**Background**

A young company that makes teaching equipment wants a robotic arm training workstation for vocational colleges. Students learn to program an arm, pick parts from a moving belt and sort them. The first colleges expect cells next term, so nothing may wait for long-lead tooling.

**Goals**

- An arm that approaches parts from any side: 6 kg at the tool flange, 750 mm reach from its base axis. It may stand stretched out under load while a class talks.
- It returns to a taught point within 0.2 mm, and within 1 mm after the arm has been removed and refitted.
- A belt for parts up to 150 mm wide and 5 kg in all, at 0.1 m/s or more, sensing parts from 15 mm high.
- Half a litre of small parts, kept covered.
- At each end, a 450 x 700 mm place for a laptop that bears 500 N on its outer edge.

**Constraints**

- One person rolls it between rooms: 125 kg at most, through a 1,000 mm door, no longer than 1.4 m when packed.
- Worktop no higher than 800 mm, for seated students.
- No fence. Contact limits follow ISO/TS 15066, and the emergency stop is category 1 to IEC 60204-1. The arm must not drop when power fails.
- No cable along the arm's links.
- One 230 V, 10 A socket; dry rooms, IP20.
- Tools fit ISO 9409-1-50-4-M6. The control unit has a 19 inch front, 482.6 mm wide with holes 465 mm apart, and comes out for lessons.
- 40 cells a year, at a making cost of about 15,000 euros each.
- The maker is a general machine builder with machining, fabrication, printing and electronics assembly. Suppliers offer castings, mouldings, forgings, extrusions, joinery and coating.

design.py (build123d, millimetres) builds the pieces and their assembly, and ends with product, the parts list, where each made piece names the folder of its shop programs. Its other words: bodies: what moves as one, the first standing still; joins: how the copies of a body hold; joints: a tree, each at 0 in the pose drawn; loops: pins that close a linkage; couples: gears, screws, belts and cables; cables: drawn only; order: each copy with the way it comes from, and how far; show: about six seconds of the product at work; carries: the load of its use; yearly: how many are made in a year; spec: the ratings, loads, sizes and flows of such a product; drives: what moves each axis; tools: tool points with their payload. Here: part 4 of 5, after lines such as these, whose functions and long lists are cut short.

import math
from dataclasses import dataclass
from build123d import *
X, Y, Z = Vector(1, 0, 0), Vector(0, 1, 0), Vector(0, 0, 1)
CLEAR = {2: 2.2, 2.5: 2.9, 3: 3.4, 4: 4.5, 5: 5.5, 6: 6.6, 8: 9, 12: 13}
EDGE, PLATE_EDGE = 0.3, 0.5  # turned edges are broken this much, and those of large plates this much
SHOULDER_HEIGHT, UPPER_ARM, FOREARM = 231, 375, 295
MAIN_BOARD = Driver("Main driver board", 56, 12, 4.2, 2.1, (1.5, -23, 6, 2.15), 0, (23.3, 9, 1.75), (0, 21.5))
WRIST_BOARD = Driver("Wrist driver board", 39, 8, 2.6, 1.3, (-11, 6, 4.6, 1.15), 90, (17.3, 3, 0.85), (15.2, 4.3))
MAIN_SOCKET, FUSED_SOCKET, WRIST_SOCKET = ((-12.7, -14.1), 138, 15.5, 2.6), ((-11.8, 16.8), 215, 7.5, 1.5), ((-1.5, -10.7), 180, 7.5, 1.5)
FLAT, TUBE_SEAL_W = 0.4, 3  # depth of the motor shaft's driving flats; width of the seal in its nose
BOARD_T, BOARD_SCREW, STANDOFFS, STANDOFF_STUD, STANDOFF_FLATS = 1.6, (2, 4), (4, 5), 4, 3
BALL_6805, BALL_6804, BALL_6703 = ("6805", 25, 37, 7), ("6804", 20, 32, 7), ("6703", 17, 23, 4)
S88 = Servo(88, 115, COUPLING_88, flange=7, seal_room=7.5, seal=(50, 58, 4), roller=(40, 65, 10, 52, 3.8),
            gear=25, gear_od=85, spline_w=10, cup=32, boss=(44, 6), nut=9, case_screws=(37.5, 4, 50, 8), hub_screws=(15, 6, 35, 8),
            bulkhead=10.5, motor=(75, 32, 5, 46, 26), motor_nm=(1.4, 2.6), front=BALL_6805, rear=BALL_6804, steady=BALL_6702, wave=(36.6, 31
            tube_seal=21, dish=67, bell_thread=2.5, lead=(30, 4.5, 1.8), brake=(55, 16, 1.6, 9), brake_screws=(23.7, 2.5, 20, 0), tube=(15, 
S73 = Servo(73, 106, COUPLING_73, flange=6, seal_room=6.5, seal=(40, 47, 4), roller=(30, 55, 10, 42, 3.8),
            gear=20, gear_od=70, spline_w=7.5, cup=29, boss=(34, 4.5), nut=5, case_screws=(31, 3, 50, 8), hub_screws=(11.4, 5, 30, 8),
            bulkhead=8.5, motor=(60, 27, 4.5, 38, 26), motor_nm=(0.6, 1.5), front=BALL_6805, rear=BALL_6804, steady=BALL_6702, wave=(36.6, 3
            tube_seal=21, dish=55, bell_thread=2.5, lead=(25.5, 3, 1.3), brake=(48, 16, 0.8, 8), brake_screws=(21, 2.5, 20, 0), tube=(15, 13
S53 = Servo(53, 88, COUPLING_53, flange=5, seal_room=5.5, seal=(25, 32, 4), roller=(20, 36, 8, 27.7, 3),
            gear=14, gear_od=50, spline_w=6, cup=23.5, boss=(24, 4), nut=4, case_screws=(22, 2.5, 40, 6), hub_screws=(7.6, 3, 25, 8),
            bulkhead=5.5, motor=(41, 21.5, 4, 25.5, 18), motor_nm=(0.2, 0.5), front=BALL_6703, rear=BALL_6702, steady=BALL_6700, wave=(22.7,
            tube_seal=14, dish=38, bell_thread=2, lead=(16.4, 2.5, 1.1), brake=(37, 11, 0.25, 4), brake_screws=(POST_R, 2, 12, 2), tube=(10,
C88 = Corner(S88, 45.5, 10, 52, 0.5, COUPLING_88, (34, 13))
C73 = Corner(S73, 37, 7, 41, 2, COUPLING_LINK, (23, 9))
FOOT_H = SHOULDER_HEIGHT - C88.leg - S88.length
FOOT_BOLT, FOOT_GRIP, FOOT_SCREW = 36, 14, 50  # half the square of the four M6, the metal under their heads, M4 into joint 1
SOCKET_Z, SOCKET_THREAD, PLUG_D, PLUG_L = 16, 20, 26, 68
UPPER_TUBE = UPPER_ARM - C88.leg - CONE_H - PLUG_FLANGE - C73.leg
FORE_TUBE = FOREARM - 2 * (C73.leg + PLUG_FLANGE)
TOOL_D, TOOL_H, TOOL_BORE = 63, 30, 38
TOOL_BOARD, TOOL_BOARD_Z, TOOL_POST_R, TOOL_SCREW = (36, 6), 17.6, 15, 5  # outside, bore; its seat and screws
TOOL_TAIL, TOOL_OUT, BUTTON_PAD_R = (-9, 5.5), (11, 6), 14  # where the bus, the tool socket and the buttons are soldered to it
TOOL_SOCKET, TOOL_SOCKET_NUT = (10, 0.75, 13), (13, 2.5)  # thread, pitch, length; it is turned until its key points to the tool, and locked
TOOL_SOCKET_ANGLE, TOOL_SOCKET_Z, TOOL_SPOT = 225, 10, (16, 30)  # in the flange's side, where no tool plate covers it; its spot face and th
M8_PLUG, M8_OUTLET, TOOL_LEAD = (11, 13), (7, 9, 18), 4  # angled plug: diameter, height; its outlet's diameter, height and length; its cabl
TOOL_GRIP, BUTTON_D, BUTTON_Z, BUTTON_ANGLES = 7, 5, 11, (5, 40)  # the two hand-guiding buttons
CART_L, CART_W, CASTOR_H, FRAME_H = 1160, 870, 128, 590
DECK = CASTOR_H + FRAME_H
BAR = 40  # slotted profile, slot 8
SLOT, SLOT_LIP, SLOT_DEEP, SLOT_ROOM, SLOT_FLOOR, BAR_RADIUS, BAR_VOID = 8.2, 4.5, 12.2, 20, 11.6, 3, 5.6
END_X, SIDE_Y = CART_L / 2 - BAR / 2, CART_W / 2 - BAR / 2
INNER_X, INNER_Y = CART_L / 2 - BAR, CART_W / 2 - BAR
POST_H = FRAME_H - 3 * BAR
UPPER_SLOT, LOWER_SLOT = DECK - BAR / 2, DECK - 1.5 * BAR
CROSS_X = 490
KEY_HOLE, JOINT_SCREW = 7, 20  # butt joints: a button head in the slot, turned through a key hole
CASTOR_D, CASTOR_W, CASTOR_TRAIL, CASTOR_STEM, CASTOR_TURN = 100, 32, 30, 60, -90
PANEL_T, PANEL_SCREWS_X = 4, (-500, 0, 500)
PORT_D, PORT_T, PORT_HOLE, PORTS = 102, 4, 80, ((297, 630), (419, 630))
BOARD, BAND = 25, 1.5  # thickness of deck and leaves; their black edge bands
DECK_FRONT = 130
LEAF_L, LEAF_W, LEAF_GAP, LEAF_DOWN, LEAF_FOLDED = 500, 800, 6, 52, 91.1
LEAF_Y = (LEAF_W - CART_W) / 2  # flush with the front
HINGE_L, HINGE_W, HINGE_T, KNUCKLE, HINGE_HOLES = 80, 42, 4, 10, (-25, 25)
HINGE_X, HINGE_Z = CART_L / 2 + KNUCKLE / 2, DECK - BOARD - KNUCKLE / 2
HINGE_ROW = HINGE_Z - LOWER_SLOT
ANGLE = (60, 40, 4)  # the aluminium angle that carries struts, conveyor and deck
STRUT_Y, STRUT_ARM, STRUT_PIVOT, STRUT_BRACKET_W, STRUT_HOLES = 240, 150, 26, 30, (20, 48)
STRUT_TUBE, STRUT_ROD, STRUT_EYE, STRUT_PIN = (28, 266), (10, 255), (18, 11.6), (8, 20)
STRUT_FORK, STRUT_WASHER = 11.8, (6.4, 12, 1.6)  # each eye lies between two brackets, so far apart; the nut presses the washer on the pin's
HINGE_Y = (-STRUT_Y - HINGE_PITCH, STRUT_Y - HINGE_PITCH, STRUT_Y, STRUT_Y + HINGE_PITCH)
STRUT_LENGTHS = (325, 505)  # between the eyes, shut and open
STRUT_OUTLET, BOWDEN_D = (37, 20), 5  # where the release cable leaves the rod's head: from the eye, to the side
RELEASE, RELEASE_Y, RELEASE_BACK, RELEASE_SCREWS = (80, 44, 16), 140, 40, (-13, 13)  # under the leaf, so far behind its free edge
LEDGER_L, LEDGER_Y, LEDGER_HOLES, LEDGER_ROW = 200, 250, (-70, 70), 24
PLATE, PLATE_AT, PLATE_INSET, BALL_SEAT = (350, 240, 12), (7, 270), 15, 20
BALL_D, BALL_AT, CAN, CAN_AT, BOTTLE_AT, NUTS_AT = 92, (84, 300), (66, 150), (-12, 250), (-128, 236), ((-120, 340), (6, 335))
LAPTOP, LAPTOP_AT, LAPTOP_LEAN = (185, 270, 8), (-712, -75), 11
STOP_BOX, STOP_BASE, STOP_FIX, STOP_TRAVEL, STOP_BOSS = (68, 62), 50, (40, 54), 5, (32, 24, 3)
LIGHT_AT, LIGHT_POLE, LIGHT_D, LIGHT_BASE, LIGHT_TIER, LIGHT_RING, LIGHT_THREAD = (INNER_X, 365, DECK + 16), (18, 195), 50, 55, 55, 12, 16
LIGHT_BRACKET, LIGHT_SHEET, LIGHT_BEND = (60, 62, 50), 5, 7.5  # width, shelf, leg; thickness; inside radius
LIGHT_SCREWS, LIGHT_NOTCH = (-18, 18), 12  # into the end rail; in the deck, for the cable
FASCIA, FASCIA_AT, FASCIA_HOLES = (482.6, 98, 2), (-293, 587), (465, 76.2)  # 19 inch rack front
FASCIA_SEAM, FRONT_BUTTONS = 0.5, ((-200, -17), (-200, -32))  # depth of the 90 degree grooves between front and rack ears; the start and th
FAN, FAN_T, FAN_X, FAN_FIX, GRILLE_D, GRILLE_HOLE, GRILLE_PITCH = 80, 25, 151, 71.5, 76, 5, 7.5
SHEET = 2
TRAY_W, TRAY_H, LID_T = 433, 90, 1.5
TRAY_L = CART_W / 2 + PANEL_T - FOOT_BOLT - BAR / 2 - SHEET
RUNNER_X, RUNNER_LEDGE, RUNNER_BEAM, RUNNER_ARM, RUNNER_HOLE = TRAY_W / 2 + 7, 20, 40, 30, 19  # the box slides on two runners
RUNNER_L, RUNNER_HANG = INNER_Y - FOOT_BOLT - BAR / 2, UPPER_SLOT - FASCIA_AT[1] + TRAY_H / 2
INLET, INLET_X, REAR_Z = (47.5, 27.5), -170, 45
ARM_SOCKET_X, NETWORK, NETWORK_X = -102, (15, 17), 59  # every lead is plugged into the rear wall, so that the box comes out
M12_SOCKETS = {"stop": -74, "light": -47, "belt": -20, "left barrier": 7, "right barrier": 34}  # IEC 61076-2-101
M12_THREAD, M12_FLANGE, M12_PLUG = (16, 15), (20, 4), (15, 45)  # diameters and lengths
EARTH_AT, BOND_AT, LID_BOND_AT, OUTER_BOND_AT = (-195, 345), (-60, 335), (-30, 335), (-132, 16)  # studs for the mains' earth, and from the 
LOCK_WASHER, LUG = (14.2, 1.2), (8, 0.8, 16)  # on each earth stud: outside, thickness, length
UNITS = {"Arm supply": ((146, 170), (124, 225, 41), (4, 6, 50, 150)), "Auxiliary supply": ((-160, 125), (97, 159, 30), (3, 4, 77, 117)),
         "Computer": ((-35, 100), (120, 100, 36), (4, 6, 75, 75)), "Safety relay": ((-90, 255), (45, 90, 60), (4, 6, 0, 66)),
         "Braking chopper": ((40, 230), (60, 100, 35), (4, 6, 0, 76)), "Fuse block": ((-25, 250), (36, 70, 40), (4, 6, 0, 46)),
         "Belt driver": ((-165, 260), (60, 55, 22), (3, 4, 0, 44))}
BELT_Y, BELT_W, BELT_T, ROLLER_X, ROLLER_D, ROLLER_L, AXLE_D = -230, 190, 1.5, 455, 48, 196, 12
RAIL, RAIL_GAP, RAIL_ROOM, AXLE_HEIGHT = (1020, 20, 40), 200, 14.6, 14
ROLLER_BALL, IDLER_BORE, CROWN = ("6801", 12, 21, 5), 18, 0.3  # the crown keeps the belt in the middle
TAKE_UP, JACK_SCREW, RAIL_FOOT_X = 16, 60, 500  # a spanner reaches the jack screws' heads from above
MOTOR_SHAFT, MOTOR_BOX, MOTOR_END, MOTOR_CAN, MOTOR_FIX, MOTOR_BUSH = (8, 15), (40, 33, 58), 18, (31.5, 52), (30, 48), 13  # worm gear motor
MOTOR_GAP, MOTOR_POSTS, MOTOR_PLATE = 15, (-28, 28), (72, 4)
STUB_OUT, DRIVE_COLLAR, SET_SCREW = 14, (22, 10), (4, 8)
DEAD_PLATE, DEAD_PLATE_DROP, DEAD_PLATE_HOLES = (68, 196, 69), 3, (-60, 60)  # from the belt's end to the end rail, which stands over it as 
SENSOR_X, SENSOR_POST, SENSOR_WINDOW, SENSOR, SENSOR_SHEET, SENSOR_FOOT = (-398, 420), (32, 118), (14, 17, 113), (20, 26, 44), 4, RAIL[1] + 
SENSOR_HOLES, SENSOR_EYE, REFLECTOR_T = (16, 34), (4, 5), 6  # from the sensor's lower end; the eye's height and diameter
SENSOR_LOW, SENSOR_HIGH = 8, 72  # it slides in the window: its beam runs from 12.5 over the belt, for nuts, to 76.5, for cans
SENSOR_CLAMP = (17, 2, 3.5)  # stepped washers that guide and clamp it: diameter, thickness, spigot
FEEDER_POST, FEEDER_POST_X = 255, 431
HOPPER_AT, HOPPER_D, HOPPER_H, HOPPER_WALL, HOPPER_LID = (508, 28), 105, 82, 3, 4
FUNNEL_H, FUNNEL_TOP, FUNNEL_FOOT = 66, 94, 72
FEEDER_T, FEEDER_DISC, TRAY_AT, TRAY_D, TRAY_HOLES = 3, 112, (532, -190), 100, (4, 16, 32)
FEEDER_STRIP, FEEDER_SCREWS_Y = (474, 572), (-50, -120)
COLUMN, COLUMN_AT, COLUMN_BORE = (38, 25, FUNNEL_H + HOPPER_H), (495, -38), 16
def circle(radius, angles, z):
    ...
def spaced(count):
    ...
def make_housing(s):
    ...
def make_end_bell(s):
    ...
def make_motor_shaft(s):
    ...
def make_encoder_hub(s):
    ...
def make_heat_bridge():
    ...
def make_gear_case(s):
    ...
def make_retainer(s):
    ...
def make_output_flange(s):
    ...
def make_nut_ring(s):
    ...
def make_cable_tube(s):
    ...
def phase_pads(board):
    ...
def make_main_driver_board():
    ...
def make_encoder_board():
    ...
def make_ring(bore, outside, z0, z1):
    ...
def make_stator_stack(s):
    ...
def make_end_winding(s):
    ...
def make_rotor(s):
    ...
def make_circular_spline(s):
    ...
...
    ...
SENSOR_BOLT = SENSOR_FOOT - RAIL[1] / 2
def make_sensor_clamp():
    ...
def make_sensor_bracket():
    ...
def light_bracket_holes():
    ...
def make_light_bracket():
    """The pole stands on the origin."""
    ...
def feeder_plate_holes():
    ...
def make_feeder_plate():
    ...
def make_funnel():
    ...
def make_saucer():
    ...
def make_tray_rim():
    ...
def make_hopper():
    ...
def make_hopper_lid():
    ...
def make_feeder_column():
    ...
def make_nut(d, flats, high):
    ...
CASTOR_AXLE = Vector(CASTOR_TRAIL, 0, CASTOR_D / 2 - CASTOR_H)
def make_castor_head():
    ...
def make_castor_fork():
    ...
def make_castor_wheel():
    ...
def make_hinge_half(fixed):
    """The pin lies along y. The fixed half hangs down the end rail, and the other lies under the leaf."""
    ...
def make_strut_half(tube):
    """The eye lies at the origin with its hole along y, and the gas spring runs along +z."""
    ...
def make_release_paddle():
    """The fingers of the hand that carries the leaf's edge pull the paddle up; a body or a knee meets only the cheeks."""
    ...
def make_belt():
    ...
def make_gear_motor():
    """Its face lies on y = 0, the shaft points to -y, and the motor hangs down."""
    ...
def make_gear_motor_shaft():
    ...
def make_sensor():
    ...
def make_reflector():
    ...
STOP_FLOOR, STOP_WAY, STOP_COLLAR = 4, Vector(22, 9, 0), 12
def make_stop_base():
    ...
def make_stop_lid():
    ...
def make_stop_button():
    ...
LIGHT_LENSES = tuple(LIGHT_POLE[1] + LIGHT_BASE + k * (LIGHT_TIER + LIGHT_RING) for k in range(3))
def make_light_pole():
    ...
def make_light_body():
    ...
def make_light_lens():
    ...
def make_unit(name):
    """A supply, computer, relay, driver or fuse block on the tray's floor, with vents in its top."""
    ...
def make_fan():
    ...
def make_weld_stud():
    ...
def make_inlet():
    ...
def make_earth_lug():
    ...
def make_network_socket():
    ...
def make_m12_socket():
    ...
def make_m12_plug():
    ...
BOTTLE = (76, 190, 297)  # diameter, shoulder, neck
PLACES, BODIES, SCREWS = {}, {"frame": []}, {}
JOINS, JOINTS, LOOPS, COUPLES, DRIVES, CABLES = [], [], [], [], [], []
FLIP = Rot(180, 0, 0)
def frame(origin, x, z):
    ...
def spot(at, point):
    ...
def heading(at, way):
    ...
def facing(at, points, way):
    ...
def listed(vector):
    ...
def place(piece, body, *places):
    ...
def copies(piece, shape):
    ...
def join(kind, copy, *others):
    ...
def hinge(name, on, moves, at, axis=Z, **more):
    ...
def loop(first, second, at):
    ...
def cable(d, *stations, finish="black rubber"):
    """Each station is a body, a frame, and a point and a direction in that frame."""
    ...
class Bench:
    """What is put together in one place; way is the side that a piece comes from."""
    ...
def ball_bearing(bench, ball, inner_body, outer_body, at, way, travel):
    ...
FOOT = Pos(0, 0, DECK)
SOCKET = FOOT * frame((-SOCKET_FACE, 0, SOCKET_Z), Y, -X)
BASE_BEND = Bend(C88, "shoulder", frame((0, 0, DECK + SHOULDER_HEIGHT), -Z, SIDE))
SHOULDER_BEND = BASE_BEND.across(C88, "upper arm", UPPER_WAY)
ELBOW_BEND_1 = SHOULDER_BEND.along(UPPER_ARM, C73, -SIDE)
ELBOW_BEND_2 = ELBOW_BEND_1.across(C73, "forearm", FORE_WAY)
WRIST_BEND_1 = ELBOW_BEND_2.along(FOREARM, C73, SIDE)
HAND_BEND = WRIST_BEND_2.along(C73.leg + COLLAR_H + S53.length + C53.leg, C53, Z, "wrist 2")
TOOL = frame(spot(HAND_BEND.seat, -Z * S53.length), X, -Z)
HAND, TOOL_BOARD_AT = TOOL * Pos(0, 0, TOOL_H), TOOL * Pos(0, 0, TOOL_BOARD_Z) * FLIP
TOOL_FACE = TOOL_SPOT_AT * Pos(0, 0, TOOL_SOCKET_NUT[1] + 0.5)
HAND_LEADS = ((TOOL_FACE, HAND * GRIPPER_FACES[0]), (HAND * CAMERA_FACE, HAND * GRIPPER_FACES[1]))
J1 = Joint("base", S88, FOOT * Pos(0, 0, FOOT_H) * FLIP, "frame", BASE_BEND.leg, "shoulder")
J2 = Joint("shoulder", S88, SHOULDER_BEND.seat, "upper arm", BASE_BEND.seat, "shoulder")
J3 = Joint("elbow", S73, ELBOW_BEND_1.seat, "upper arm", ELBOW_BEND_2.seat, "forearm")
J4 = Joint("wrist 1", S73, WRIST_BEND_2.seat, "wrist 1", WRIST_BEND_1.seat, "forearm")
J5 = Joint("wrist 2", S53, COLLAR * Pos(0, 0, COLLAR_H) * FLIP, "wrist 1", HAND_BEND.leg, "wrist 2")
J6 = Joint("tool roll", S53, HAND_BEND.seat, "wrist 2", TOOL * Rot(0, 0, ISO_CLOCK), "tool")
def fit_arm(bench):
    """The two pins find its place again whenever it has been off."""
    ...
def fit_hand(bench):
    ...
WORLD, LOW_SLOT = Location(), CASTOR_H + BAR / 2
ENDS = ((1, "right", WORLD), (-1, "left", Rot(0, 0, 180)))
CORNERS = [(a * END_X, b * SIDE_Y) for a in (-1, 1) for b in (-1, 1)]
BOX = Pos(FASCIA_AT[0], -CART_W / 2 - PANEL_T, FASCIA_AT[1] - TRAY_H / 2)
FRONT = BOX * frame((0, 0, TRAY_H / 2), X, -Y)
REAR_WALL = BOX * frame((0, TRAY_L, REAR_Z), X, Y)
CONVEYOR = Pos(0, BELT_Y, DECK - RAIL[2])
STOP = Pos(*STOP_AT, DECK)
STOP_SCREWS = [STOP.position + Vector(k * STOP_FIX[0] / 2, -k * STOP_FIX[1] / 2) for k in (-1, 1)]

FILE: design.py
RUNNERS = [Pos(FASCIA_AT[0], -INNER_Y + RUNNER_L / 2, BOX.position.Z) * Rot(0, 0, turn) * Pos(-RUNNER_X, 0) for turn in (0, 180)]
RUNNER_SCREWS_X = [FASCIA_AT[0] + side * (RUNNER_X - RUNNER_HOLE) for side in (-1, 1)]

FRAME_BOND = frame((FASCIA_AT[0] + OUTER_BOND_AT[0], -FOOT_BOLT, DECK - 2 * BAR), X, -Z)
TRAY_EARTH, TRAY_BOND = BOX * Pos(*EARTH_AT, SHEET), BOX * Pos(*BOND_AT, SHEET)
LID_BOND = BOX * Pos(*LID_BOND_AT, TRAY_H - LID_T) * Rot(0, 180, 0)
OUTER_BOND = REAR_WALL * Pos(OUTER_BOND_AT[0], REAR_Z - OUTER_BOND_AT[1])
LIGHT = Pos(*LIGHT_AT)


def butt_bar(name, at, ends=(-1, 1)):
    """A bar with a button head standing off each end, ready to slide into the slot of the next."""
    cells, length, _ = BARS[name]
    bench = Bench(f"{name.lower()} {len(PLACES.get(name, [])) + 1}")
    bench.put(name, "frame", at)
    for end in ends:
        bench.screws("button", 8, JOINT_SCREW, "frame", at, [(0, (k - (cells - 1) / 2) * BAR, end * (length / 2 + SLOT_LIP)) for k in range(cells)], end * Z)
    return bench


def side_rail(name, side, z):
    bench = butt_bar(name, frame((0, side * SIDE_Y, z), Y, X))
    bench.slot_nuts(4, [(x, side * CART_W / 2, z) for x in PANEL_SCREWS_X], side * Y, X, CART_L)
    return bench


def build_bottom():
    bench = Bench("bottom frame")
    bench.take(side_rail("Bottom side rail", -1, LOW_SLOT))
    for side in (-1, 1):
        bench.take(butt_bar("Cross rail", frame((side * CROSS_X, 0, LOW_SLOT), X, -Y)), side * X, 100)
    bench.take(side_rail("Bottom side rail", 1, LOW_SLOT), X, CART_L)
    for side, _, turn in ENDS:
        bench.put("Bottom end rail", "frame", turn * frame((END_X, 0, LOW_SLOT), X, -Y), Z, CART_W + 20)
        bench.slot_nuts(4, [(side * END_X, LEAF_Y + side * y, CASTOR_H + BAR) for y in STRUT_SCREWS_Y], Z, side * Y, CART_W / 2)
    return bench


def build_top():
    bench = Bench("top frame")
    bench.put("Top end rail", "frame", frame((-END_X, 0, DECK - BAR), X, -Y))
    for side in (-1, 1):  # the front bearer lies with its dowel holes down
        bench.take(butt_bar("Arm bearer", frame((0, side * FOOT_BOLT, DECK - BAR), side * Y, X)), side * Y, CART_W / 2 + BAR)
    bench.slot_nuts(4, STOP_SCREWS[1:], Z, X, CART_L)
    bench.slot_nuts(6, [p + Z * DECK for p in FOOT_BOLTS], Z, X, CART_L)
    bench.slot_nuts(4, [FRAME_BOND.position], -Z, X, CART_L)
    bench.slot_nuts(5, [(x, -FOOT_BOLT - BAR / 2, UPPER_SLOT) for x in RUNNER_SCREWS_X], -Y, X, CART_L)
    bench.take(butt_bar("Feeder post", Pos(FEEDER_POST_X, FOOT_BOLT, DECK + FEEDER_POST / 2), [-1]), X, 150)
    for side in (-1, 1):
        bench.take(side_rail("Top side rail", side, UPPER_SLOT), side * Y, 2 * BAR)
    bench.slot_nuts(5, [(x, -INNER_Y, UPPER_SLOT) for x in RUNNER_SCREWS_X], Y, X, CART_L)
    bench.put("Top end rail", "frame", frame((END_X, 0, DECK - BAR), X, -Y), Z, CART_W + 20)
    bench.slot_nuts(4, STOP_SCREWS[:1], Z, Y, CART_W)
    bench.slot_nuts(5, [(END_X, y, DECK) for y in FEEDER_SCREWS_Y], Z, -Y, CART_W)
    for side in (-1, 1):
        bench.slot_nuts(5, [(side * CART_L / 2, LEAF_Y + side * y + dy, LOWER_SLOT) for y in HINGE_Y for dy in HINGE_HOLES], side * X, Y, CART_W)
        bench.slot_nuts(5, [(side * INNER_X, BELT_Y + y, LOWER_SLOT) for y in (-RAIL_Y, *(DEAD_PLATE_HOLES if side > 0 else ()), RAIL_Y)], -side * X, -Y, CART_W / 2)
        bench.slot_nuts(5, [(side * INNER_X, LEDGER_Y + dy, LOWER_SLOT) for dy in LEDGER_HOLES], -side * X, Y, CART_W / 2)
    bench.slot_nuts(5, [(CART_L / 2, LIGHT_AT[1] + y, UPPER_SLOT) for y in LIGHT_SCREWS], X, Y, CART_W / 4)
    for x, y in CORNERS:
        bench.take(butt_bar("Post", Pos(x, y, CASTOR_H + BAR + POST_H / 2), [1]), Y * math.copysign(1, y), 2 * BAR)
    return bench


def build_frame(bench):
    bench.take(build_bottom())
    bench.take(build_top(), Z, 20)
    for k, (x, y) in enumerate(CORNERS, 1):
        at = Pos(x, y, CASTOR_H) * Rot(0, 0, CASTOR_TURN)
        axle = at * Pos(CASTOR_AXLE) * Rot(90, 0, 0)
        bench.step(place("Castor head", "frame", at) + place("Castor fork", f"fork {k}", at) + place("Castor wheel", f"wheel {k}", axle), -Z, CASTOR_STEM + 5)
        hinge(f"swivel {k}", "frame", f"fork {k}", at)
        hinge(f"wheel {k}", f"fork {k}", f"wheel {k}", axle)


def bolt_bracket(bench, name, at, holes, way):
    bench.put(name, "frame", at, way, 10)
    bench.screws("button", 5, 12, "frame", at, [p + way * ANGLE[2] for p in holes.points], way)


def wood_screws(bench, length, body, at, holes):
    """Their heads are smaller than the countersinks, and sit a little deeper."""
    bench.screws("wood", 4, length, body, at, [p + holes.way * (holes.sink / 2 - 4) for p in holes.points], -holes.way)


def clinch(bench, sheet, d, at, holes):
    """A nut behind each hole."""
    join("press", sheet, *bench.many(f"Clinch nut M{d}", "frame", facing(at, [p + holes.way * holes.depth for p in holes.points], holes.way), Z, 5))


def build_conveyor():
    bench, bed, drive, driver, idler = Bench("conveyor"), Bench("slider bed"), Bench("belt motor"), Bench("drive roller"), Bench("idler roller")
    drive_at, idle_at = CONVEYOR * frame((ROLLER_X, 0, AXLE_HEIGHT), Z, Y), CONVEYOR * frame((-ROLLER_X, 0, AXLE_HEIGHT), X, Y)
    motor_at = CONVEYOR * Pos(ROLLER_X, MOTOR_FACE, AXLE_HEIGHT)
    bench.put("Front conveyor rail", "frame", CONVEYOR * Pos(0, -RAIL_Y, 0))
    roller, axle = driver.put("Drive roller", "drive roller", drive_at), idler.put("Idler axle", "frame", idle_at)
    tube = idler.put("Idler roller", "idler roller", idle_at, Z, 2 * RAIL_GAP)
    for turn in (WORLD, FLIP):
        inner, outer = ball_bearing(driver, ROLLER_BALL, "drive roller", "frame", drive_at * turn * Pos(0, 0, RAIL_GAP / 2), Z, 40)
        join("press", roller, inner)
        inner, outer = ball_bearing(idler, ROLLER_BALL, "frame", "idler roller", idle_at * turn * Pos(0, 0, ROLLER_L / 2 - ROLLER_BALL[3]), Z, 40)
        join("press", axle, inner)
        join("press", tube, outer)
    sheet = bed.put("Slider bed", "frame", CONVEYOR)
    for holes in bed_holes():
        clinch(bed, sheet, 4, CONVEYOR, holes)
    bench.take(bed, Y, 10)
    bench.screws("button", 4, 25, "frame", CONVEYOR, [p - Y * RAIL[1] for p in bed_holes()[0].points], -Y)
    bench.take(driver, Y, 20)
    bench.take(idler, Y, 30)
    belt = bench.put("Belt", "frame", CONVEYOR * Pos(0, 0, AXLE_HEIGHT), Y, 2 * RAIL_GAP)
    bench.put("Rear conveyor rail", "frame", CONVEYOR * Pos(0, RAIL_Y, 0), Y, 50)
    bench.screws("button", 4, 25, "frame", CONVEYOR, [p + Y * RAIL[1] for p in bed_holes()[1].points], Y)
    bench.put("Drive collar", "drive roller", drive_at * Pos(0, 0, SET_SCREW_AT), Z, 20)
    drive.put("Motor plate", "frame", motor_at * Rot(90, 0, 0))
    motor = drive.step(place("Gear motor", "frame", motor_at) + place("Gear motor shaft", "drive roller", motor_at * Rot(0, -90, 0)), Y, 30)
    drive.screws("button", 4, 8, "frame", motor_at * Pos(0, -MOTOR_PLATE[1], 0), MOTOR_SCREWS, -Y)
    posts = [(ROLLER_X + x, RAIL_GAP / 2 + RAIL[1], AXLE_HEIGHT) for x in MOTOR_POSTS]
    bench.many("Motor spacer", "frame", facing(CONVEYOR, posts, Y))
    bench.take(drive, Y, 30)
    bench.screws("button", 4, 25, "frame", CONVEYOR * Pos(0, MOTOR_GAP + MOTOR_PLATE[1], 0), posts, Y)
    bench.put("Set screw", "drive roller", drive_at * frame((MOTOR_FLAT + SET_SCREW[1], 0, SET_SCREW_AT), Y, X), Z, 10)
    bench.screws("hexagon", 5, JACK_SCREW, "frame", CONVEYOR, [(-RAIL[0] / 2, side * RAIL_Y, AXLE_HEIGHT) for side in (-1, 1)], -X)
    bench.slot_nuts(5, [(x, BELT_Y + side * RAIL_Y, DECK) for x in SENSOR_X for side in (-1, 1)], Z, X, RAIL[0])
    for piece, turn in (("Light barrier", 180), ("Reflector", 0)):
        for side, x in zip(("left", "right"), SENSOR_X):
            at, body = CONVEYOR * Pos(x, 0, RAIL[2]) * Rot(0, 0, turn) * Pos(0, RAIL_Y - SENSOR_BOLT, 0), f"{side} {piece.split()[-1].lower()}"
            bracket, points = bench.put("Sensor bracket", "frame", at, Z, 10), [Vector(0, 0, SENSOR_HIGH + z) for z in SENSOR_HOLES]
            bench.screws("button", 5, 12, "frame", at, [(0, SENSOR_BOLT, SENSOR_SHEET)])
            bench.put(piece, body, at * Pos(0, SENSOR_SHEET, SENSOR_HIGH), Y, 10)
            clamps = bench.many("Sensor clamp", body, facing(at, points, -Y))
            bench.screws("button", 3, 10, body, at * Pos(0, -SENSOR_CLAMP[1], 0), points, -Y)
            JOINTS.append({"name": body, "type": "slide", "on": "frame", "moves": body, "at": listed(spot(at, points[0])), "axis": [0, 0, -1], "range": [0, SENSOR_HIGH - SENSOR_LOW],
                           "holds_by": [clamps[0], bracket]})
    hinge("belt", "frame", "drive roller", drive_at)
    hinge("idler", "frame", "idler roller", idle_at)
    COUPLES.append({"follows": "idler", "drive": "belt", "between": [tube, roller], "belt": belt})
    DRIVES.append({"joint": "belt", "by": motor, "rated": 1, "peak": 2.5, "speed": 360})
    return bench


def fit_conveyor(bench):
    for side in (-1, 1):
        for y in (-RAIL_Y, RAIL_Y):
            bolt_bracket(bench, "Conveyor bracket", frame((side * INNER_X, BELT_Y + y, DECK - RAIL[2]), -side * Y, -Z), BRACKETS["Conveyor bracket"][1][1], Y)
    bench.take(build_conveyor(), Z, 150)
    bench.screws("button", 4, 10, "frame", CONVEYOR, [(a * RAIL_FOOT_X, b * RAIL_Y, -ANGLE[2]) for a in (-1, 1) for b in (-1, 1)], -Z)
    at = Pos(INNER_X, BELT_Y, DECK - DEAD_PLATE_DROP)
    bench.put("Dead plate", "frame", at, Z, DEAD_PLATE[2] + 10)
    bench.screws("button", 5, 12, "frame", at, [p - X * SHEET for p in dead_plate_holes()[0].points], -X)


def fit_deck(bench):
    ledgers = [frame((side * INNER_X, LEDGER_Y, DECK - BOARD), side * Y, -side * X) for side in (-1, 1)]
    to_rail, to_board = BRACKETS["Deck ledger"][1]
    for at in ledgers:
        bolt_bracket(bench, "Deck ledger", at, to_rail, Z)
    deck = Bench("deck")
    board = deck.put("Deck board", "frame", Pos(0, 0, DECK - BOARD))
    join("glue", board, deck.put("Deck band", "frame", frame((0, DECK_FRONT + BAND, DECK - BOARD / 2), X, -Y), Z, 10))
    deck.put("Practice plate", "frame", Pos(*PLATE_AT, DECK), Z, 10)
    wood_screws(deck, LONG_WOOD_SCREW, "frame", Pos(*PLATE_AT, DECK), practice_plate_holes()[0])
    bench.take(deck, Z, 50)
    for at in ledgers:
        wood_screws(bench, WOOD_SCREW, "frame", at, to_board)


def fit_light(bench):
    light = Bench("stack light")
    light.put("Light bracket", "frame", LIGHT)
    lenses = [place(f"{colour} lens", "frame", LIGHT * Pos(0, 0, z))[0] for colour, z in zip(("Green", "Yellow", "Red"), LIGHT_LENSES)]
    light.step(place("Light pole", "frame", LIGHT) + place("Light body", "frame", LIGHT) + lenses, Z, 50)
    light.put("Light nut", "frame", LIGHT * Pos(0, 0, -LIGHT_SHEET) * FLIP, Z, 20)
    bench.take(light, X, 20)
    bench.screws("countersunk", 5, 16, "frame", LIGHT, light_bracket_holes()[0].points, X)


def fit_feeder(bench):
    # A lidded bin for parts, a holder and a perforated tray, with no mechanism of their own
    feeder, top = Bench("feeder"), Pos(0, 0, DECK + FEEDER_T)
    plate = feeder.put("Feeder plate", "frame", Pos(0, 0, DECK))
    join("glue", plate, feeder.put("Saucer", "frame", top * Pos(*HOPPER_AT), Z, 10), feeder.put("Tray rim", "frame", top * Pos(*TRAY_AT), Z, 10))
    funnel = feeder.put("Funnel", "frame", top * Pos(*HOPPER_AT), Z, 10)
    feeder.put("Feeder column", "frame", top * Pos(*COLUMN_AT), Z, 10)
    feeder.screws("countersunk", 4, 10, "frame", Pos(0, 0, DECK), feeder_plate_holes()[0].points, -Z)
    hopper = feeder.put("Hopper", "frame", top * Pos(*HOPPER_AT, FUNNEL_H), Z, 15)
    join("glue", funnel, hopper)
    bench.take(feeder, Z, 20)
    bench.screws("button", 5, 12, "frame", top, [(END_X, y) for y in FEEDER_SCREWS_Y])
    join("rests", hopper, bench.put("Hopper lid", "frame", top * Pos(*HOPPER_AT, FUNNEL_H + HOPPER_H - HOPPER_LID), Z, 15))


def fit_stop(bench):
    bench.put("Stop base", "frame", STOP, Z, 10)
    bench.screws("button", 4, 12, "frame", Pos(0, 0, STOP_FLOOR), STOP_SCREWS)
    pair = bench.step(place("Stop lid", "frame", STOP) + place("Stop button", "stop button", STOP), Z, 30)
    JOINTS.append({"name": "stop", "type": "slide", "on": "frame", "moves": "stop button", "at": listed(STOP.position), "axis": [0, 0, -1], "range": [0, STOP_TRAVEL], "holds_by": pair})


def earth_lug(bench, at):
    """The lock washer bites through the coat."""
    bench.put("Earth lock washer", "frame", at, Z, 15)
    bench.put("Earth lug", "frame", at * Pos(0, 0, LOCK_WASHER[1]), Z, 15)
    return at * Pos(0, 0, LOCK_WASHER[1] + LUG[1])


def earth_stud(bench, at, sheet):
    bench.screws("button", 4, 10, "frame", at, [(0, 0, -sheet)], -Z)
    bench.put("Nut M4", "frame", earth_lug(bench, at), Z, 15)


def build_box():
    bench, lid = Bench("control box"), Bench("box lid")
    fascia = bench.put("Fascia", "frame", FRONT)
    join("weld", fascia, *bench.many("Weld stud", "frame", facing(FRONT, FAN_STUDS, Z), -Z))
    tray = bench.put("Tray", "frame", BOX, Y, 10)
    join("weld", fascia, tray)
    for holes in tray_nut_holes():
        clinch(bench, tray, 4, BOX, holes)
    bench.many("Fan", "frame", [FRONT * Pos(side * FAN_X, 0) for side in (-1, 1)], -Z, 40)
    bench.many("Lock nut M4", "frame", facing(FRONT * Pos(0, 0, -FAN_T), FAN_STUDS, -Z), Z, 10)
    join("snap", tray, bench.put("Mains inlet", "frame", REAR_WALL * Pos(INLET_X, 0), Z, 30))
    join("snap", tray, bench.put("Network socket", "frame", REAR_WALL * Pos(NETWORK_X, 0), Z, 30))
    for socket, thread, places in (("Base socket", SOCKET_THREAD, [ARM_SOCKET_X]), ("M12 socket", M12_THREAD[0], M12_SOCKETS.values())):
        bench.many(socket, "frame", [REAR_WALL * Pos(x, 0) for x in places])
        bench.many(f"Socket nut M{thread}", "frame", [REAR_WALL * Pos(x, 0, -SHEET) * FLIP for x in places])
    bench.many("Front button", "frame", facing(FRONT, fascia_holes()[0].points, Z))
    for name, (_, _, screws) in UNITS.items():
        bench.put(name, "frame", BOX, Z, TRAY_H)
        bench.screws("button", *screws[:2], "frame", BOX, unit_screws(name), -Z)
    for at in (TRAY_EARTH, TRAY_BOND, OUTER_BOND):
        earth_stud(bench, at, SHEET)
    lid.put("Box lid", "frame", BOX)
    earth_stud(lid, LID_BOND, LID_T)
    bench.take(lid, Z, TRAY_H)
    for holes in tray_nut_holes():
        bench.screws("button", 4, 6, "frame", BOX, [p - holes.way * LID_T for p in holes.points], -holes.way)
    return bench


def fit_panel(bench, side):
    at = frame((0, side * CART_W / 2, 0), -side * X, side * Y)
    if side > 0:
        bench.put("Rear panel", "frame", at, Z, 10)
    else:
        front = Bench("front panel")
        panel = front.put("Front panel", "frame", at)
        clinch(front, panel, 6, at, panel_holes(True)[1])
        join("glue", panel, *front.many("Port cover", "frame", [at * Pos(*p, PANEL_T) for p in PORTS]))
        bench.take(front, -Y, 10)
    bench.screws("countersunk", 4, 12, "frame", at, PANEL_SCREWS)


def fit_runners(bench):
    for at in RUNNERS:
        bench.put("Runner", "frame", at, -Z, 2 * BAR)
        for holes in runner_holes():
            bench.screws("button", 5, 12, "frame", at, [p + holes.way * SHEET for p in holes.points], holes.way)


def fit_panels_and_box(bench):
    bench.screws("button", 4, 10, "frame", earth_lug(bench, FRAME_BOND), [(0, 0, 0)])
    fit_panel(bench, -1)
    bench.take(build_box(), -Y, TRAY_L + 40)
    bench.screws("button", 6, 10, "frame", FRONT * Pos(0, 0, FASCIA[2]), FASCIA_SCREWS)
    bench.put("Base plug", "frame", REAR_WALL * Pos(ARM_SOCKET_X, 0), Z, 20)
    bench.many("M12 plug", "frame", [REAR_WALL * Pos(x, 0) for x in M12_SOCKETS.values()])
    fit_panel(bench, 1)


def fit_leaf(bench, name, turn, down):
    body, pivot = f"{name} leaf", turn * Pos(HINGE_X, 0, HINGE_Z)
    swung, leaf = pivot * Rot(0, down, 0), Bench(f"{name} leaf")
    at = swung * Pos(-LEAF_PIVOT, 0, KNUCKLE / 2)
    board = leaf.put("Leaf", body, at)
    join("glue", board, leaf.put("Leaf end band", body, at * frame((LEAF_BOARD[0], 0, BOARD / 2), Y, X), Z, 10))
    for side in (-1, 1):
        join("glue", board, leaf.put("Leaf side band", body, at * frame((LEAF_L / 2, side * LEAF_BOARD[1] / 2, BOARD / 2), X, side * Y), Z, 10))
    for y in HINGE_Y:
        leaf.step(place("Hinge leaf", body, swung * Pos(0, y, 0)) + place("Hinge flap", "frame", pivot * Pos(0, y, 0)), heading(swung, -Z), 10)
    leaf.screws("wood", 4, WOOD_SCREW, body, at * Pos(0, 0, -HINGE_T), hinge_screws(), -Z)
    leaf.put("Release paddle", body, at, -Z, 30)
    leaf.screws("wood", 4, LONG_WOOD_SCREW, body, at * Pos(0, 0, -RELEASE[2]), release_screws(), -Z)
    upper, lower = swung * Pos(STRUT_ARM, STRUT_Y, KNUCKLE / 2) * Rot(0, 180, 0), turn * Pos(END_X, STRUT_Y, CASTOR_H + BAR)
    fixing = BRACKETS["Strut bracket"][1][0]

    def fit_cheeks(leaf_bench, cheek):
        leaf_bench.put("Strut bracket", body, upper * cheek, Y, 25)
        wood_screws(leaf_bench, WOOD_SCREW, body, upper * cheek, fixing)
        bench.put("Strut bracket", "frame", lower * cheek, Y, 25)
        bench.screws("countersunk", 4, 12, "frame", lower * cheek, fixing.points)

    fit_cheeks(leaf, Pos(0, STRUT_FORK / 2))
    bench.take(leaf, heading(turn, X), 20)
    bench.screws("countersunk", 5, 12, "frame", pivot, [(HINGE_T - KNUCKLE / 2, y + dy, -HINGE_ROW) for y in HINGE_Y for dy in HINGE_HOLES], X)

    top, foot = (spot(fork, (0, 0, STRUT_PIVOT)) for fork in (upper, lower))
    across = heading(turn, Y)
    rod_at, tube_at = (frame(a, across.cross(b - a), b - a) for a, b in ((top, foot), (foot, top)))
    strut = bench.step(place("Gas spring tube", f"{name} strut tube", tube_at) + place("Gas spring rod", f"{name} strut rod", rod_at), -across, 20)
    fit_cheeks(bench, Pos(0, -STRUT_FORK / 2) * Rot(0, 0, 180))
    for fork, carrier in ((upper, body), (lower, "frame")):
        shoulder = fork * frame((0, STRUT_PIN[1] - STRUT_FORK / 2 - ANGLE[2], STRUT_PIVOT), X, Y)
        bench.put("Shoulder screw", carrier, shoulder * FLIP, Z, 35)
        bench.put("Washer M6", carrier, shoulder, Z, 12)
        bench.put("Lock nut M6", carrier, shoulder * Pos(0, 0, STRUT_WASHER[2]), Z, 12)
    hinge(body, "frame", body, pivot, Y, range=[-down, LEAF_FOLDED - down], holds_by=strut)
    hinge(f"{name} strut", body, f"{name} strut rod", rod_at, Y)
    JOINTS.append({"name": f"{name} strut stroke", "type": "slide", "on": f"{name} strut rod", "moves": f"{name} strut tube", "at": listed(top), "axis": listed(heading(rod_at, Z)),
                   "range": [round(end - (top - foot).length, 1) for end in STRUT_LENGTHS]})
    loop(f"{name} strut tube", "frame", tube_at)
    cable(BOWDEN_D, (f"{name} strut rod", rod_at, (0, -STRUT_OUTLET[1], STRUT_OUTLET[0]), -Y), (body, at, (STRUT_ARM + 110, RELEASE_Y, -RELEASE[2]), X),
          (body, at, (RELEASE_X, RELEASE_Y, -RELEASE[2] / 2), X))
    return board


def set_out_props(bench, leaf):
    on_plate = Pos(0, 0, DECK + PLATE[2])
    props = [bench.put("Ball", "frame", on_plate * Pos(*BALL_AT, math.sqrt(BALL_D ** 2 - (BALL_SEAT + 2 * PLATE_EDGE) ** 2) / 2), Z, 20), bench.put("Can", "frame", on_plate * Pos(*CAN_AT), Z, 20),
             *bench.many("Practice nut", "frame", [on_plate * Pos(*p) for p in NUTS_AT])]
    props += bench.step(place("Bottle", "frame", on_plate * Pos(*BOTTLE_AT)) + place("Bottle cap", "frame", on_plate * Pos(*BOTTLE_AT, BOTTLE[2])), Z, 20)[:1]
    join("rests", "Practice plate-1", *props)
    join("rests", leaf, bench.put("Laptop", "left leaf", Pos(*LAPTOP_AT, DECK), Z, 20))


def build_cell():
    bench = Bench("cell")
    build_frame(bench)
    fit_runners(bench)
    fit_conveyor(bench)
    fit_deck(bench)
    fit_light(bench)
    fit_feeder(bench)
    fit_stop(bench)
    fit_panels_and_box(bench)
    leaves = [fit_leaf(bench, name, Pos(0, LEAF_Y) * turn, LEAF_DOWN if side > 0 else 0) for side, name, turn in ENDS]
    fit_arm(bench)
    fit_hand(bench)
    set_out_props(bench, leaves[1])
    return bench.steps


ORDER = build_cell()

# ================================================================ wiring
def on(body, at, *points):
    return [(body, spot(at, p)) for p in points]


def rounded(radius, points):
    """Straight runs with round bends through the points, each a place on the frame or a body and a place: body, place, way and a line across."""
    bodies, places = zip(*[p if isinstance(p, tuple) and isinstance(p[0], str) else ("frame", Vector(p)) for p in points])
    ways = [(b - a).normalized() for a, b in zip(places, places[1:])]
    across = Plane((0, 0, 0), z_dir=ways[0]).x_dir
    stations = [(bodies[0], places[0], ways[0], across)]
    for body, p, before, after in zip(bodies[1:], places[1:], ways, ways[1:]):
        angle = before.get_angle(after)
        back = radius * math.tan(math.radians(angle) / 2)
        stations.append((body, p - before * back, before, across))
        if angle > 0.01:
            across = across.rotate(Axis((0, 0, 0), before.cross(after)), angle)
            stations.append((body, p + after * back, after, across))
    return stations + [(bodies[-1], places[-1], ways[-1], across)]


def lay(d, radius, *points, finish="black rubber"):
    cable(d, *[(body, WORLD, p, way) for body, p, way, _ in rounded(radius, points)], finish=finish)


def lay_bus(d, *points):
    """Three loose strands side by side. They have no jacket, so each only bends a little as the joint twists the bundle."""
    for turn, finish in zip(spaced(3), ("red plastic", "black plastic", "white plastic")):
        cable(d, *[(body, WORLD, p + across.rotate(Axis((0, 0, 0), way), turn) * 0.58 * d, way) for body, p, way, across in rounded(3.8 * d, points)], finish=finish)


def over_board(j, *points):
    """From the middle of the driver board's top."""
    return on(j.rear_body, j.case * Pos(0, 0, j.servo.top_z), *points)


def in_corner(bend, *points):
    return on(bend.body, bend.at, *points)


def from_tail(j, high):
    x, y, *_ = j.servo.board.tail
    return over_board(j, (x, y, 0), (x, y, high))


def from_socket(j, socket):
    """Out of the plug, and up in a loop that is long enough to unplug it."""
    middle, turn, long, high = socket
    way = X.rotate(Axis.Z, turn)
    plug = Vector(*middle, high) + way * long
    loops = {MAIN_SOCKET: [plug + way * 6, (-23, 13, 9.5)], FUSED_SOCKET: [plug + way * 5, (-18, 1, 8)], WRIST_SOCKET: [plug + way * 5, (-14, -3, 2), (-12, 1.5, 9)]}
    return over_board(j, plug, *loops[socket])


def through_shaft(j):
    """Down through the grommet, and loose in the cable tube up to the output. It twists between two grips: the next joint's grommet, or in the wrist the output's clamp."""
    return over_board(j, (0, 0, 9 if j.servo.wrist else 11), (0, 0, -BOARD_T - 2)) + on(j.front_body, j.output, (0, 0, j.servo.tube_z))


def wire_servo(j):
    s, (radius, _, d) = j.servo, j.servo.lead
    for pad, angle in zip(phase_pads(s.board), (-120, 0, 120)):
        start = Vector(radius, 0) + circle(0.58 * d, [angle], 0)[0]
        beside = [start + Z * (s.post_z + 1)] if s.wrist else [start + Z * (s.dish_z + 2), Vector(math.sqrt(radius ** 2 - pad.Y ** 2) + 0.3, pad.Y, s.post_z + 1)]
        lay(d, 3 * d + 0.2, *on(j.rear_body, j.case, start + Z * (s.bell_z - 1), *beside, pad + Z * (s.driver_z - 2.5), pad + Z * s.driver_z), finish="blue plastic")
    lay(1, 3, *on(j.rear_body, j.case, *[(*s.board.brake_at, z) for z in (s.post_z, s.driver_z)]), finish="red plastic")


def wire_arm():
    for j in (J1, J2, J3, J4, J5, J6):
        wire_servo(j)
    main, wrist = MAIN_BOARD.strand, WRIST_BOARD.strand
    lay_bus(main, *from_tail(J1, FOOT_H - SOCKET_Z - S88.top_z + S88.length), *on("frame", FOOT, (-15, 0, SOCKET_Z)), *on("frame", SOCKET, (0, 0, 10)))
    lay_bus(main, *from_tail(J2, 11), *through_shaft(J2), *in_corner(BASE_BEND, (0, 0, 14), (24, 0, 14), (38, 0, 0)), *(from_socket(J1, MAIN_SOCKET) + through_shaft(J1))[::-1])
    lay_bus(main, *from_tail(J3, 9), *over_board(J3, (24, -4, 9)), *in_corner(ELBOW_BEND_1, (50, 0, 9), (UPPER_ARM / 2, 15, -10)), *in_corner(SHOULDER_BEND, (60, 0, 12)),
            *(from_socket(J2, MAIN_SOCKET) + over_board(J2, (28, 0, 10.5)))[::-1])
    lay_bus(main, *from_tail(J4, 11), *through_shaft(J4), *in_corner(WRIST_BEND_1, (0, 0, 9), (60, 0, 9), (FOREARM / 2, 15, -10)), *in_corner(ELBOW_BEND_2, (60, 0, 9), (0, 0, 9)),
            *(from_socket(J3, MAIN_SOCKET) + through_shaft(J3))[::-1])
    lay_bus(wrist, *from_tail(J5, 10), *(from_socket(J4, FUSED_SOCKET) + over_board(J4, (0, 9, 9), (24, 0, 9)))[::-1])
    lay_bus(wrist, *from_tail(J6, 9), *in_corner(HAND_BEND, (0, 8, 12), (17, 0, 11), (25, 0, 0)), *(from_socket(J5, WRIST_SOCKET) + through_shaft(J5))[::-1])
    lay_bus(wrist, *on("tool", TOOL_BOARD_AT, (*TOOL_TAIL, BOARD_T), (*TOOL_TAIL, 8), (0, 0, 8)), *(from_socket(J6, WRIST_SOCKET) + through_shaft(J6))[::-1])
    level, (x, y) = TOOL_BOARD_Z - TOOL_SOCKET_Z, TOOL_OUT
    lay_bus(0.8, *on("tool", TOOL_FACE, (0, 0, -TOOL_SOCKET[2]), (0, 0, -TOOL_SOCKET[2] - 5)), *on("tool", TOOL_BOARD_AT, (2, 11, level), (x, y, level), (x, y, BOARD_T)))
    for angle in BUTTON_ANGLES:
        for side in (-0.6, 0.6):
            lay(1, 3, *on("tool", TOOL * Rot(0, 0, angle), (TOOL_D / 2 - 12, side, BUTTON_Z), (BUTTON_PAD_R, side, BUTTON_Z), (BUTTON_PAD_R, side, TOOL_BOARD_Z - BOARD_T)), finish="red plastic")
    _, high, long = M8_OUTLET
    for (start, end), straight in zip(HAND_LEADS, (8, 26)):
        lay(TOOL_LEAD, 3 * TOOL_LEAD + 1, *on("tool", start, (long, 0, high), (long + straight, 0, high)), *on("tool", end, (long + 8, 0, high), (long, 0, high)))


def terminal(name, across=0, along=0):
    """On top of a unit, from its middle."""
    (x, y), (_, _, high), _ = UNITS[name]
    return spot(BOX, (x + across, y + along, SHEET + high))

def wire_cart():
    roof, sockets = BOX.position.Z + TRAY_H - 8, {"arm": (ARM_SOCKET_X, PLUG_L), **{name: (x, M12_PLUG[1]) for name, x in M12_SOCKETS.items()}}

    def drop(name, d, *start):
        """Down to a level of its own, and up into its plug."""
        x, long = sockets[name]
        plug, level = spot(REAR_WALL, (x, 0, long)), BOX.position.Z - 15 - 10 * list(sockets).index(name)
        last, behind = start[-1], plug + Y * (3 * d + 10)
        lay(d, 3 * d + 1, *start, (last.X, last.Y, level), (behind.X, behind.Y, level), behind, plug)

    def inside(d, start, end, way=-Y, level=roof, finish="black rubber", further=0):
        """From a wall, under the lid to a terminal."""
        turn = start + way * (3 * d + 3 + further)
        lay(d, 3 * d + 1, start, turn, (turn.X, turn.Y, level), (end.X, end.Y, level), end, finish=finish)

    def lug_end(at, out):
        return spot(at, (0, -LUG[2] - out, LOCK_WASHER[1] + 2))

    plug_end = spot(SOCKET, (0, 0, PLUG_L))
    drop("arm", 7, plug_end, plug_end - X * 30)
    drop("stop", 5, spot(STOP, STOP_WAY + Z * 26))
    drop("light", 5, spot(LIGHT, (-2.5, 0, 0)))
    drop("belt", 5, spot(CONVEYOR, (ROLLER_X, MOTOR_FACE + MOTOR_BOX[1] / 2, AXLE_HEIGHT + MOTOR_END - MOTOR_BOX[2] - MOTOR_CAN[1])))
    for name, x, down in (("left barrier", SENSOR_X[0], -INNER_X + 12), ("right barrier", SENSOR_X[1], SENSOR_X[1] - 60)):
        start, over_box = spot(CONVEYOR, (x, -RAIL_GAP / 2 - RAIL[1] - 4, RAIL[2] + SENSOR_HIGH)), DECK - 2 * BAR + 12
        drop(name, 4, (name, start), Vector(x, start.Y, over_box), Vector(down, start.Y, over_box))

    (_, middle), (_, long, _), _ = UNITS["Safety relay"]
    for d, x, deep in ((7, ARM_SOCKET_X, -10), (4, M12_SOCKETS["stop"], M12_THREAD[1])):
        lay(d, 3 * d, spot(REAR_WALL, (x, 0, -deep)), spot(BOX, (x, middle + long / 2, REAR_Z)))
    for name, end in (("light", terminal("Computer", 10, 40)), ("belt", terminal("Belt driver", 15, 20)), ("left barrier", terminal("Computer", 30, 40)), ("right barrier", terminal("Computer", 40, 40))):
        inside(3, spot(REAR_WALL, (M12_SOCKETS[name], 0, -M12_THREAD[1])), end)
    inside(4, spot(REAR_WALL, (NETWORK_X, 0, -26)), terminal("Computer", 52, 40))
    for (x, y), end, further in zip(FRONT_BUTTONS, (terminal("Computer", -50, -40), terminal("Safety relay", -12, -35)), (16, 20)):
        for side, finish in ((-1, "red plastic"), (1, "black plastic")):
            inside(1.2, spot(FRONT, (x + side, y, FASCIA[2] - 12)), end + X * 2 * side, Y, roof + side, finish, further)
    links = [(terminal("Arm supply", -40, 100), terminal("Fuse block", 8, 28), 4), (terminal("Fuse block", -8, 28), terminal("Safety relay", 10, 35), 4),
             (terminal("Safety relay", 10, -22), terminal("Braking chopper", 0, -20), 4), (terminal("Auxiliary supply", 30, 60), terminal("Fuse block", 8, -28), 3),
             (terminal("Fuse block", -8, 5), terminal("Safety relay", 10, 5), 3), (terminal("Auxiliary supply", 30, 45), terminal("Computer", -40, 30), 3),
             (terminal("Computer", 0, 40), terminal("Safety relay", 10, -35), 4), (terminal("Safety relay", -12, 5), terminal("Belt driver", 15, 0), 3),
             (terminal("Computer", -20, 40), terminal("Belt driver", 15, -20), 3)]
    for a, b, d in links:
        lay(d, 3 * d + 1, a, (a.X, a.Y, roof), (b.X, b.Y, roof), b)
    inlet = spot(REAR_WALL, (INLET_X, 0, -24))
    for k, end in enumerate((terminal("Auxiliary supply", -7, 65), terminal("Arm supply", 0, 105))):
        inside(4, inlet + X * 10 * k, end)
    pin, up, out = inlet - X * 15, lug_end(OUTER_BOND, 35), lug_end(FRAME_BOND, 25)
    for points in ((pin, (pin.X, lug_end(TRAY_EARTH, 20).Y, pin.Z), lug_end(TRAY_EARTH, 20), lug_end(TRAY_EARTH, 0)),
                   (lug_end(TRAY_BOND, 0), lug_end(TRAY_BOND, 12), lug_end(LID_BOND, 12), lug_end(LID_BOND, 0)),
                   (lug_end(OUTER_BOND, 0), up, (out.X, out.Y, up.Z), out, lug_end(FRAME_BOND, 0))):
        lay(2.5, 8, *points, finish="green plastic")
    for k, side in enumerate((-1, 1)):
        for pole, finish in enumerate(("red plastic", "black plastic")):
            inside(1.2, spot(FRONT, (side * FAN_X - 28 + 2 * pole, FAN / 2 - 10, -FAN_T)), terminal("Auxiliary supply", 20 * k + 6 * pole, -60), Y, roof + 2 + 1.5 * pole, finish)


wire_arm()
wire_cart()


def reach(base, shoulder, elbow, **more):
    return {"base": base, "shoulder": shoulder, "elbow": elbow, "wrist 1": -shoulder - elbow, **more}


SHOW = [{"move": {**reach(-14, 10, 13, belt=360), "right grip": 30, "tool roll": 14}, "seconds": 1}, {"move": reach(-14, 28, 27), "seconds": 0.7}, {"move": {"right grip": -20}, "seconds": 0.6},
        {"move": reach(0, 0, 0), "seconds": 0.7}, {"move": {**reach(60, 10, -15), "wrist 2": 50, "tool roll": 90}, "seconds": 1}, {"move": {**reach(115, 33, -20), "wrist 2": 0}, "seconds": 0.9},
        {"move": reach(115, 46, -5), "seconds": 0.6}, {"move": {"right grip": 10}, "seconds": 0.5}, {"move": reach(100, 10, -15, belt=720), "seconds": 0.8}]

if __name__ == "__main__":
    assembly = Compound(children=[
        *copies("Bottom side rail", make_bar("Bottom side rail")),  # Bottom side rail
        *copies("Cross rail", make_bar("Cross rail")),  # Cross rail
        *copies("Bottom end rail", make_bar("Bottom end rail")),  # Bottom end rail
        *copies("Top end rail", make_bar("Top end rail")),  # Top end rail
        *copies("Arm bearer", make_bar("Arm bearer")),  # Arm bearer
        *copies("Feeder post", make_bar("Feeder post")),  # Feeder post
        *copies("Top side rail", make_bar("Top side rail")),  # Top side rail
        *copies("Post", make_bar("Post")),  # Post
        *copies("Castor head", make_castor_head()),  # Castor head
        *copies("Castor fork", make_castor_fork()),  # Castor fork
        *copies("Castor wheel", make_castor_wheel()),  # Castor wheel
        *copies("Conveyor bracket", make_bracket("Conveyor bracket")),  # Conveyor bracket
        *copies("Front conveyor rail", make_conveyor_rail(False)),  # Front conveyor rail
        *copies("Drive roller", make_drive_roller()),  # Drive roller
        *copies("Idler axle", make_idler_axle()),  # Idler axle
        *copies("Idler roller", make_idler_roller()),  # Idler roller
        *copies("Bearing 6801 inner ring", make_ball_inner(ROLLER_BALL)),  # Bearing 6801 inner ring
        *copies("Bearing 6801 outer ring", make_ball_outer(ROLLER_BALL)),  # Bearing 6801 outer ring
        *copies("Slider bed", make_slider_bed()),  # Slider bed
        *copies("Belt", make_belt()),  # Belt
        *copies("Rear conveyor rail", make_conveyor_rail(True)),  # Rear conveyor rail
        *copies("Drive collar", make_drive_collar()),  # Drive collar
        *copies("Motor plate", make_motor_plate()),  # Motor plate
        *copies("Gear motor", make_gear_motor()),  # Gear motor
        *copies("Gear motor shaft", make_gear_motor_shaft()),  # Gear motor shaft
        *copies("Motor spacer", make_ring(CLEAR[4], 8, 0, MOTOR_GAP)),  # Motor spacer
        *copies("Sensor bracket", make_sensor_bracket()),  # Sensor bracket
        *copies("Sensor clamp", make_sensor_clamp()),  # Sensor clamp
        *copies("Dead plate", make_dead_plate()),  # Dead plate
        *copies("Light barrier", make_sensor()),  # Light barrier
        *copies("Reflector", make_reflector()),  # Reflector
        *copies("Deck ledger", make_bracket("Deck ledger")),  # Deck ledger
        *copies("Deck board", make_deck_board()),  # Deck board
        *copies("Deck band", make_band(DECK_BOARD[0])),  # Deck band
        *copies("Practice plate", make_practice_plate()),  # Practice plate
        *copies("Light bracket", make_light_bracket()),  # Light bracket
        *copies("Green lens", make_light_lens()),  # Green lens
        *copies("Yellow lens", make_light_lens()),  # Yellow lens
        *copies("Red lens", make_light_lens()),  # Red lens
        *copies("Light pole", make_light_pole()),  # Light pole
        *copies("Light body", make_light_body()),  # Light body
        *copies("Light nut", make_nut(LIGHT_THREAD, 24, 8)),  # Light nut
        *copies("Feeder plate", make_feeder_plate()),  # Feeder plate
        *copies("Saucer", make_saucer()),  # Saucer
        *copies("Tray rim", make_tray_rim()),  # Tray rim
        *copies("Funnel", make_funnel()),  # Funnel
        *copies("Feeder column", make_feeder_column()),  # Feeder column
        *copies("Hopper", make_hopper()),  # Hopper
        *copies("Hopper lid", make_hopper_lid()),  # Hopper lid
        *copies("Stop base", make_stop_base()),  # Stop base
        *copies("Stop lid", make_stop_lid()),  # Stop lid
        *copies("Stop button", make_stop_button()),  # Stop button
        *copies("Runner", make_runner()),  # Runner
        *copies("Earth lock washer", make_ring(4.1, LOCK_WASHER[0], 0, LOCK_WASHER[1])),  # Earth lock washer
        *copies("Earth lug", make_earth_lug()),  # Earth lug
        *copies("Front panel", make_panel(True)),  # Front panel
        *copies("Port cover", make_port_cover()),  # Port cover
        *copies("Fascia", make_fascia()),  # Fascia
        *copies("Weld stud", make_weld_stud()),  # Weld stud
        *copies("Tray", make_tray()),  # Tray
        *copies("Fan", make_fan()),  # Fan
        *copies("Mains inlet", make_inlet()),  # Mains inlet
        *copies("Network socket", make_network_socket()),  # Network socket
        *copies("M12 socket", make_m12_socket()),  # M12 socket
        *copies("M12 plug", make_m12_plug()),  # M12 plug
        *copies("Front button", make_small_button()),  # Front button
        *copies("Socket nut M16", make_nut(M12_THREAD[0], 19, 3)),  # Socket nut M16
        *copies("Socket nut M20", make_nut(SOCKET_THREAD, 24, 4)),  # Socket nut M20
        *copies("Arm supply", make_unit("Arm supply")),  # Arm supply
        *copies("Auxiliary supply", make_unit("Auxiliary supply")),  # Auxiliary supply
        *copies("Computer", make_unit("Computer")),  # Computer
        *copies("Safety relay", make_unit("Safety relay")),  # Safety relay
        *copies("Braking chopper", make_unit("Braking chopper")),  # Braking chopper
        *copies("Fuse block", make_unit("Fuse block")),  # Fuse block
        *copies("Belt driver", make_unit("Belt driver")),  # Belt driver
        *copies("Box lid", make_box_lid()),  # Box lid
        *copies("Rear panel", make_panel(False)),  # Rear panel
        *copies("Leaf", make_leaf()),  # Leaf
        *copies("Leaf end band", make_band(LEAF_BOARD[1])),  # Leaf end band
        *copies("Leaf side band", make_band(LEAF_L)),  # Leaf side band
        *copies("Hinge leaf", make_hinge_half(False)),  # Hinge leaf
        *copies("Hinge flap", make_hinge_half(True)),  # Hinge flap
        *copies("Strut bracket", make_bracket("Strut bracket")),  # Strut bracket
        *copies("Gas spring tube", make_strut_half(True)),  # Gas spring tube
        *copies("Gas spring rod", make_strut_half(False)),  # Gas spring rod
        *copies("Release paddle", make_release_paddle()),  # Release paddle
        *copies("Foot", make_foot()),  # Foot
        *copies("Housing 88", make_housing(S88)),  # Housing 88
        *copies("End winding 88", make_end_winding(S88)),  # End winding 88
        *copies("Stator 88", make_stator_stack(S88)),  # Stator 88
        *copies("Motor shaft 88", make_motor_shaft(S88)),  # Motor shaft 88
        *copies("Rotor 88", make_rotor(S88)),  # Rotor 88
        *copies("Bearing 6805 inner ring", make_ball_inner(BALL_6805)),  # Bearing 6805 inner ring
        *copies("Bearing 6805 outer ring", make_ball_outer(BALL_6805)),  # Bearing 6805 outer ring
        *copies("Bearing 6804 inner ring", make_ball_inner(BALL_6804)),  # Bearing 6804 inner ring
        *copies("Bearing 6804 outer ring", make_ball_outer(BALL_6804)),  # Bearing 6804 outer ring
        *copies("Wave washer 6805", make_wave_washer(S88)),  # Wave washer 6805
        *copies("Tube seal 15", make_lip_seal(S88.tube[0], S88.tube_seal, TUBE_SEAL_W)),  # Tube seal 15
        *copies("Circlip 24", make_circlip(S88)),  # Circlip 24
        *copies("End bell 88", make_end_bell(S88)),  # End bell 88
        *copies("Lead sleeve 88", make_lead_sleeve(S88)),  # Lead sleeve 88
        *copies("Brake hub 88", make_brake_hub(S88)),  # Brake hub 88
        *copies("Brake disc 88", make_brake_disc(S88)),  # Brake disc 88
        *copies("Brake 88", make_brake_body(S88)),  # Brake 88
        *copies("Rotor encoder ring 18", make_rotor_scale(S88)),  # Rotor encoder ring 18
        *copies("Encoder hub 18", make_encoder_hub(S88)),  # Encoder hub 18
        *copies("Shim 15", make_shim(S88)),  # Shim 15
        *copies("Heat pad", make_heat_pad()),  # Heat pad
        *copies("Heat bridge", make_heat_bridge()),  # Heat bridge
        *copies("Standoff M2x4", make_standoff(STANDOFFS[0])),  # Standoff M2x4
        *copies("Standoff M2x5", make_standoff(STANDOFFS[1])),  # Standoff M2x5
        *copies("Encoder board", make_encoder_board()),  # Encoder board
        *copies("Wave generator 88", make_wave_generator(S88)),  # Wave generator 88
        *copies("Circular spline 88", make_circular_spline(S88)),  # Circular spline 88
        *copies("Cable tube 88", make_cable_tube(S88)),  # Cable tube 88
        *copies("Nut ring 88", make_nut_ring(S88)),  # Nut ring 88
        *copies("Flexspline 88", make_flexspline(S88)),  # Flexspline 88
        *copies("Gear case 88", make_gear_case(S88)),  # Gear case 88
        *copies("Output bearing 88 outer ring", make_roller_outer(S88)),  # Output bearing 88 outer ring
        *copies("Output bearing 88 inner ring", make_roller_inner(S88)),  # Output bearing 88 inner ring
        *copies("Retainer 88", make_retainer(S88)),  # Retainer 88
        *copies("Lip seal 88", make_lip_seal(*S88.seal)),  # Lip seal 88
        *copies("Output flange 88", make_output_flange(S88)),  # Output flange 88
        *copies("Tube bush 13", make_tube_bush(S88)),  # Tube bush 13
        *copies("Output encoder ring 15", make_output_scale(S88)),  # Output encoder ring 15
        *copies("Grommet 12", make_grommet(MAIN_BOARD)),  # Grommet 12
        *copies("Main driver board", make_main_driver_board()),  # Main driver board
        *copies("Base socket", make_base_socket()),  # Base socket
        *copies("Base plug", make_base_plug()),  # Base plug
        *copies("Corner 88", make_corner(C88)),  # Corner 88
        *copies("Upper arm tube", make_link_tube(UPPER_TUBE)),  # Upper arm tube
        *copies("Shoulder cone", make_shoulder_cone()),  # Shoulder cone
        *copies("Link plug", make_link_plug()),  # Link plug
        *copies("Corner 73", make_corner(C73)),  # Corner 73
        *copies("Housing 73", make_housing(S73)),  # Housing 73
        *copies("End winding 73", make_end_winding(S73)),  # End winding 73
        *copies("Stator 73", make_stator_stack(S73)),  # Stator 73
        *copies("Motor shaft 73", make_motor_shaft(S73)),  # Motor shaft 73
        *copies("Rotor 73", make_rotor(S73)),  # Rotor 73
        *copies("End bell 73", make_end_bell(S73)),  # End bell 73
        *copies("Lead sleeve 73", make_lead_sleeve(S73)),  # Lead sleeve 73
        *copies("Brake hub 73", make_brake_hub(S73)),  # Brake hub 73
        *copies("Brake disc 73", make_brake_disc(S73)),  # Brake disc 73
        *copies("Brake 73", make_brake_body(S73)),  # Brake 73
        *copies("Wave generator 73", make_wave_generator(S73)),  # Wave generator 73
        *copies("Circular spline 73", make_circular_spline(S73)),  # Circular spline 73
        *copies("Cable tube 73", make_cable_tube(S73)),  # Cable tube 73
        *copies("Nut ring 73", make_nut_ring(S73)),  # Nut ring 73
        *copies("Flexspline 73", make_flexspline(S73)),  # Flexspline 73
        *copies("Gear case 73", make_gear_case(S73)),  # Gear case 73
        *copies("Output bearing 73 outer ring", make_roller_outer(S73)),  # Output bearing 73 outer ring
        *copies("Output bearing 73 inner ring", make_roller_inner(S73)),  # Output bearing 73 inner ring
        *copies("Retainer 73", make_retainer(S73)),  # Retainer 73
        *copies("Lip seal 73", make_lip_seal(*S73.seal)),  # Lip seal 73
        *copies("Output flange 73", make_output_flange(S73)),  # Output flange 73
        *copies("Forearm tube", make_link_tube(FORE_TUBE)),  # Forearm tube
        *copies("Housing 53", make_housing(S53)),  # Housing 53
        *copies("End winding 53", make_end_winding(S53)),  # End winding 53
        *copies("Stator 53", make_stator_stack(S53)),  # Stator 53
        *copies("Motor shaft 53", make_motor_shaft(S53)),  # Motor shaft 53
        *copies("Rotor 53", make_rotor(S53)),  # Rotor 53
        *copies("Bearing 6703 inner ring", make_ball_inner(BALL_6703)),  # Bearing 6703 inner ring
        *copies("Bearing 6703 outer ring", make_ball_outer(BALL_6703)),  # Bearing 6703 outer ring
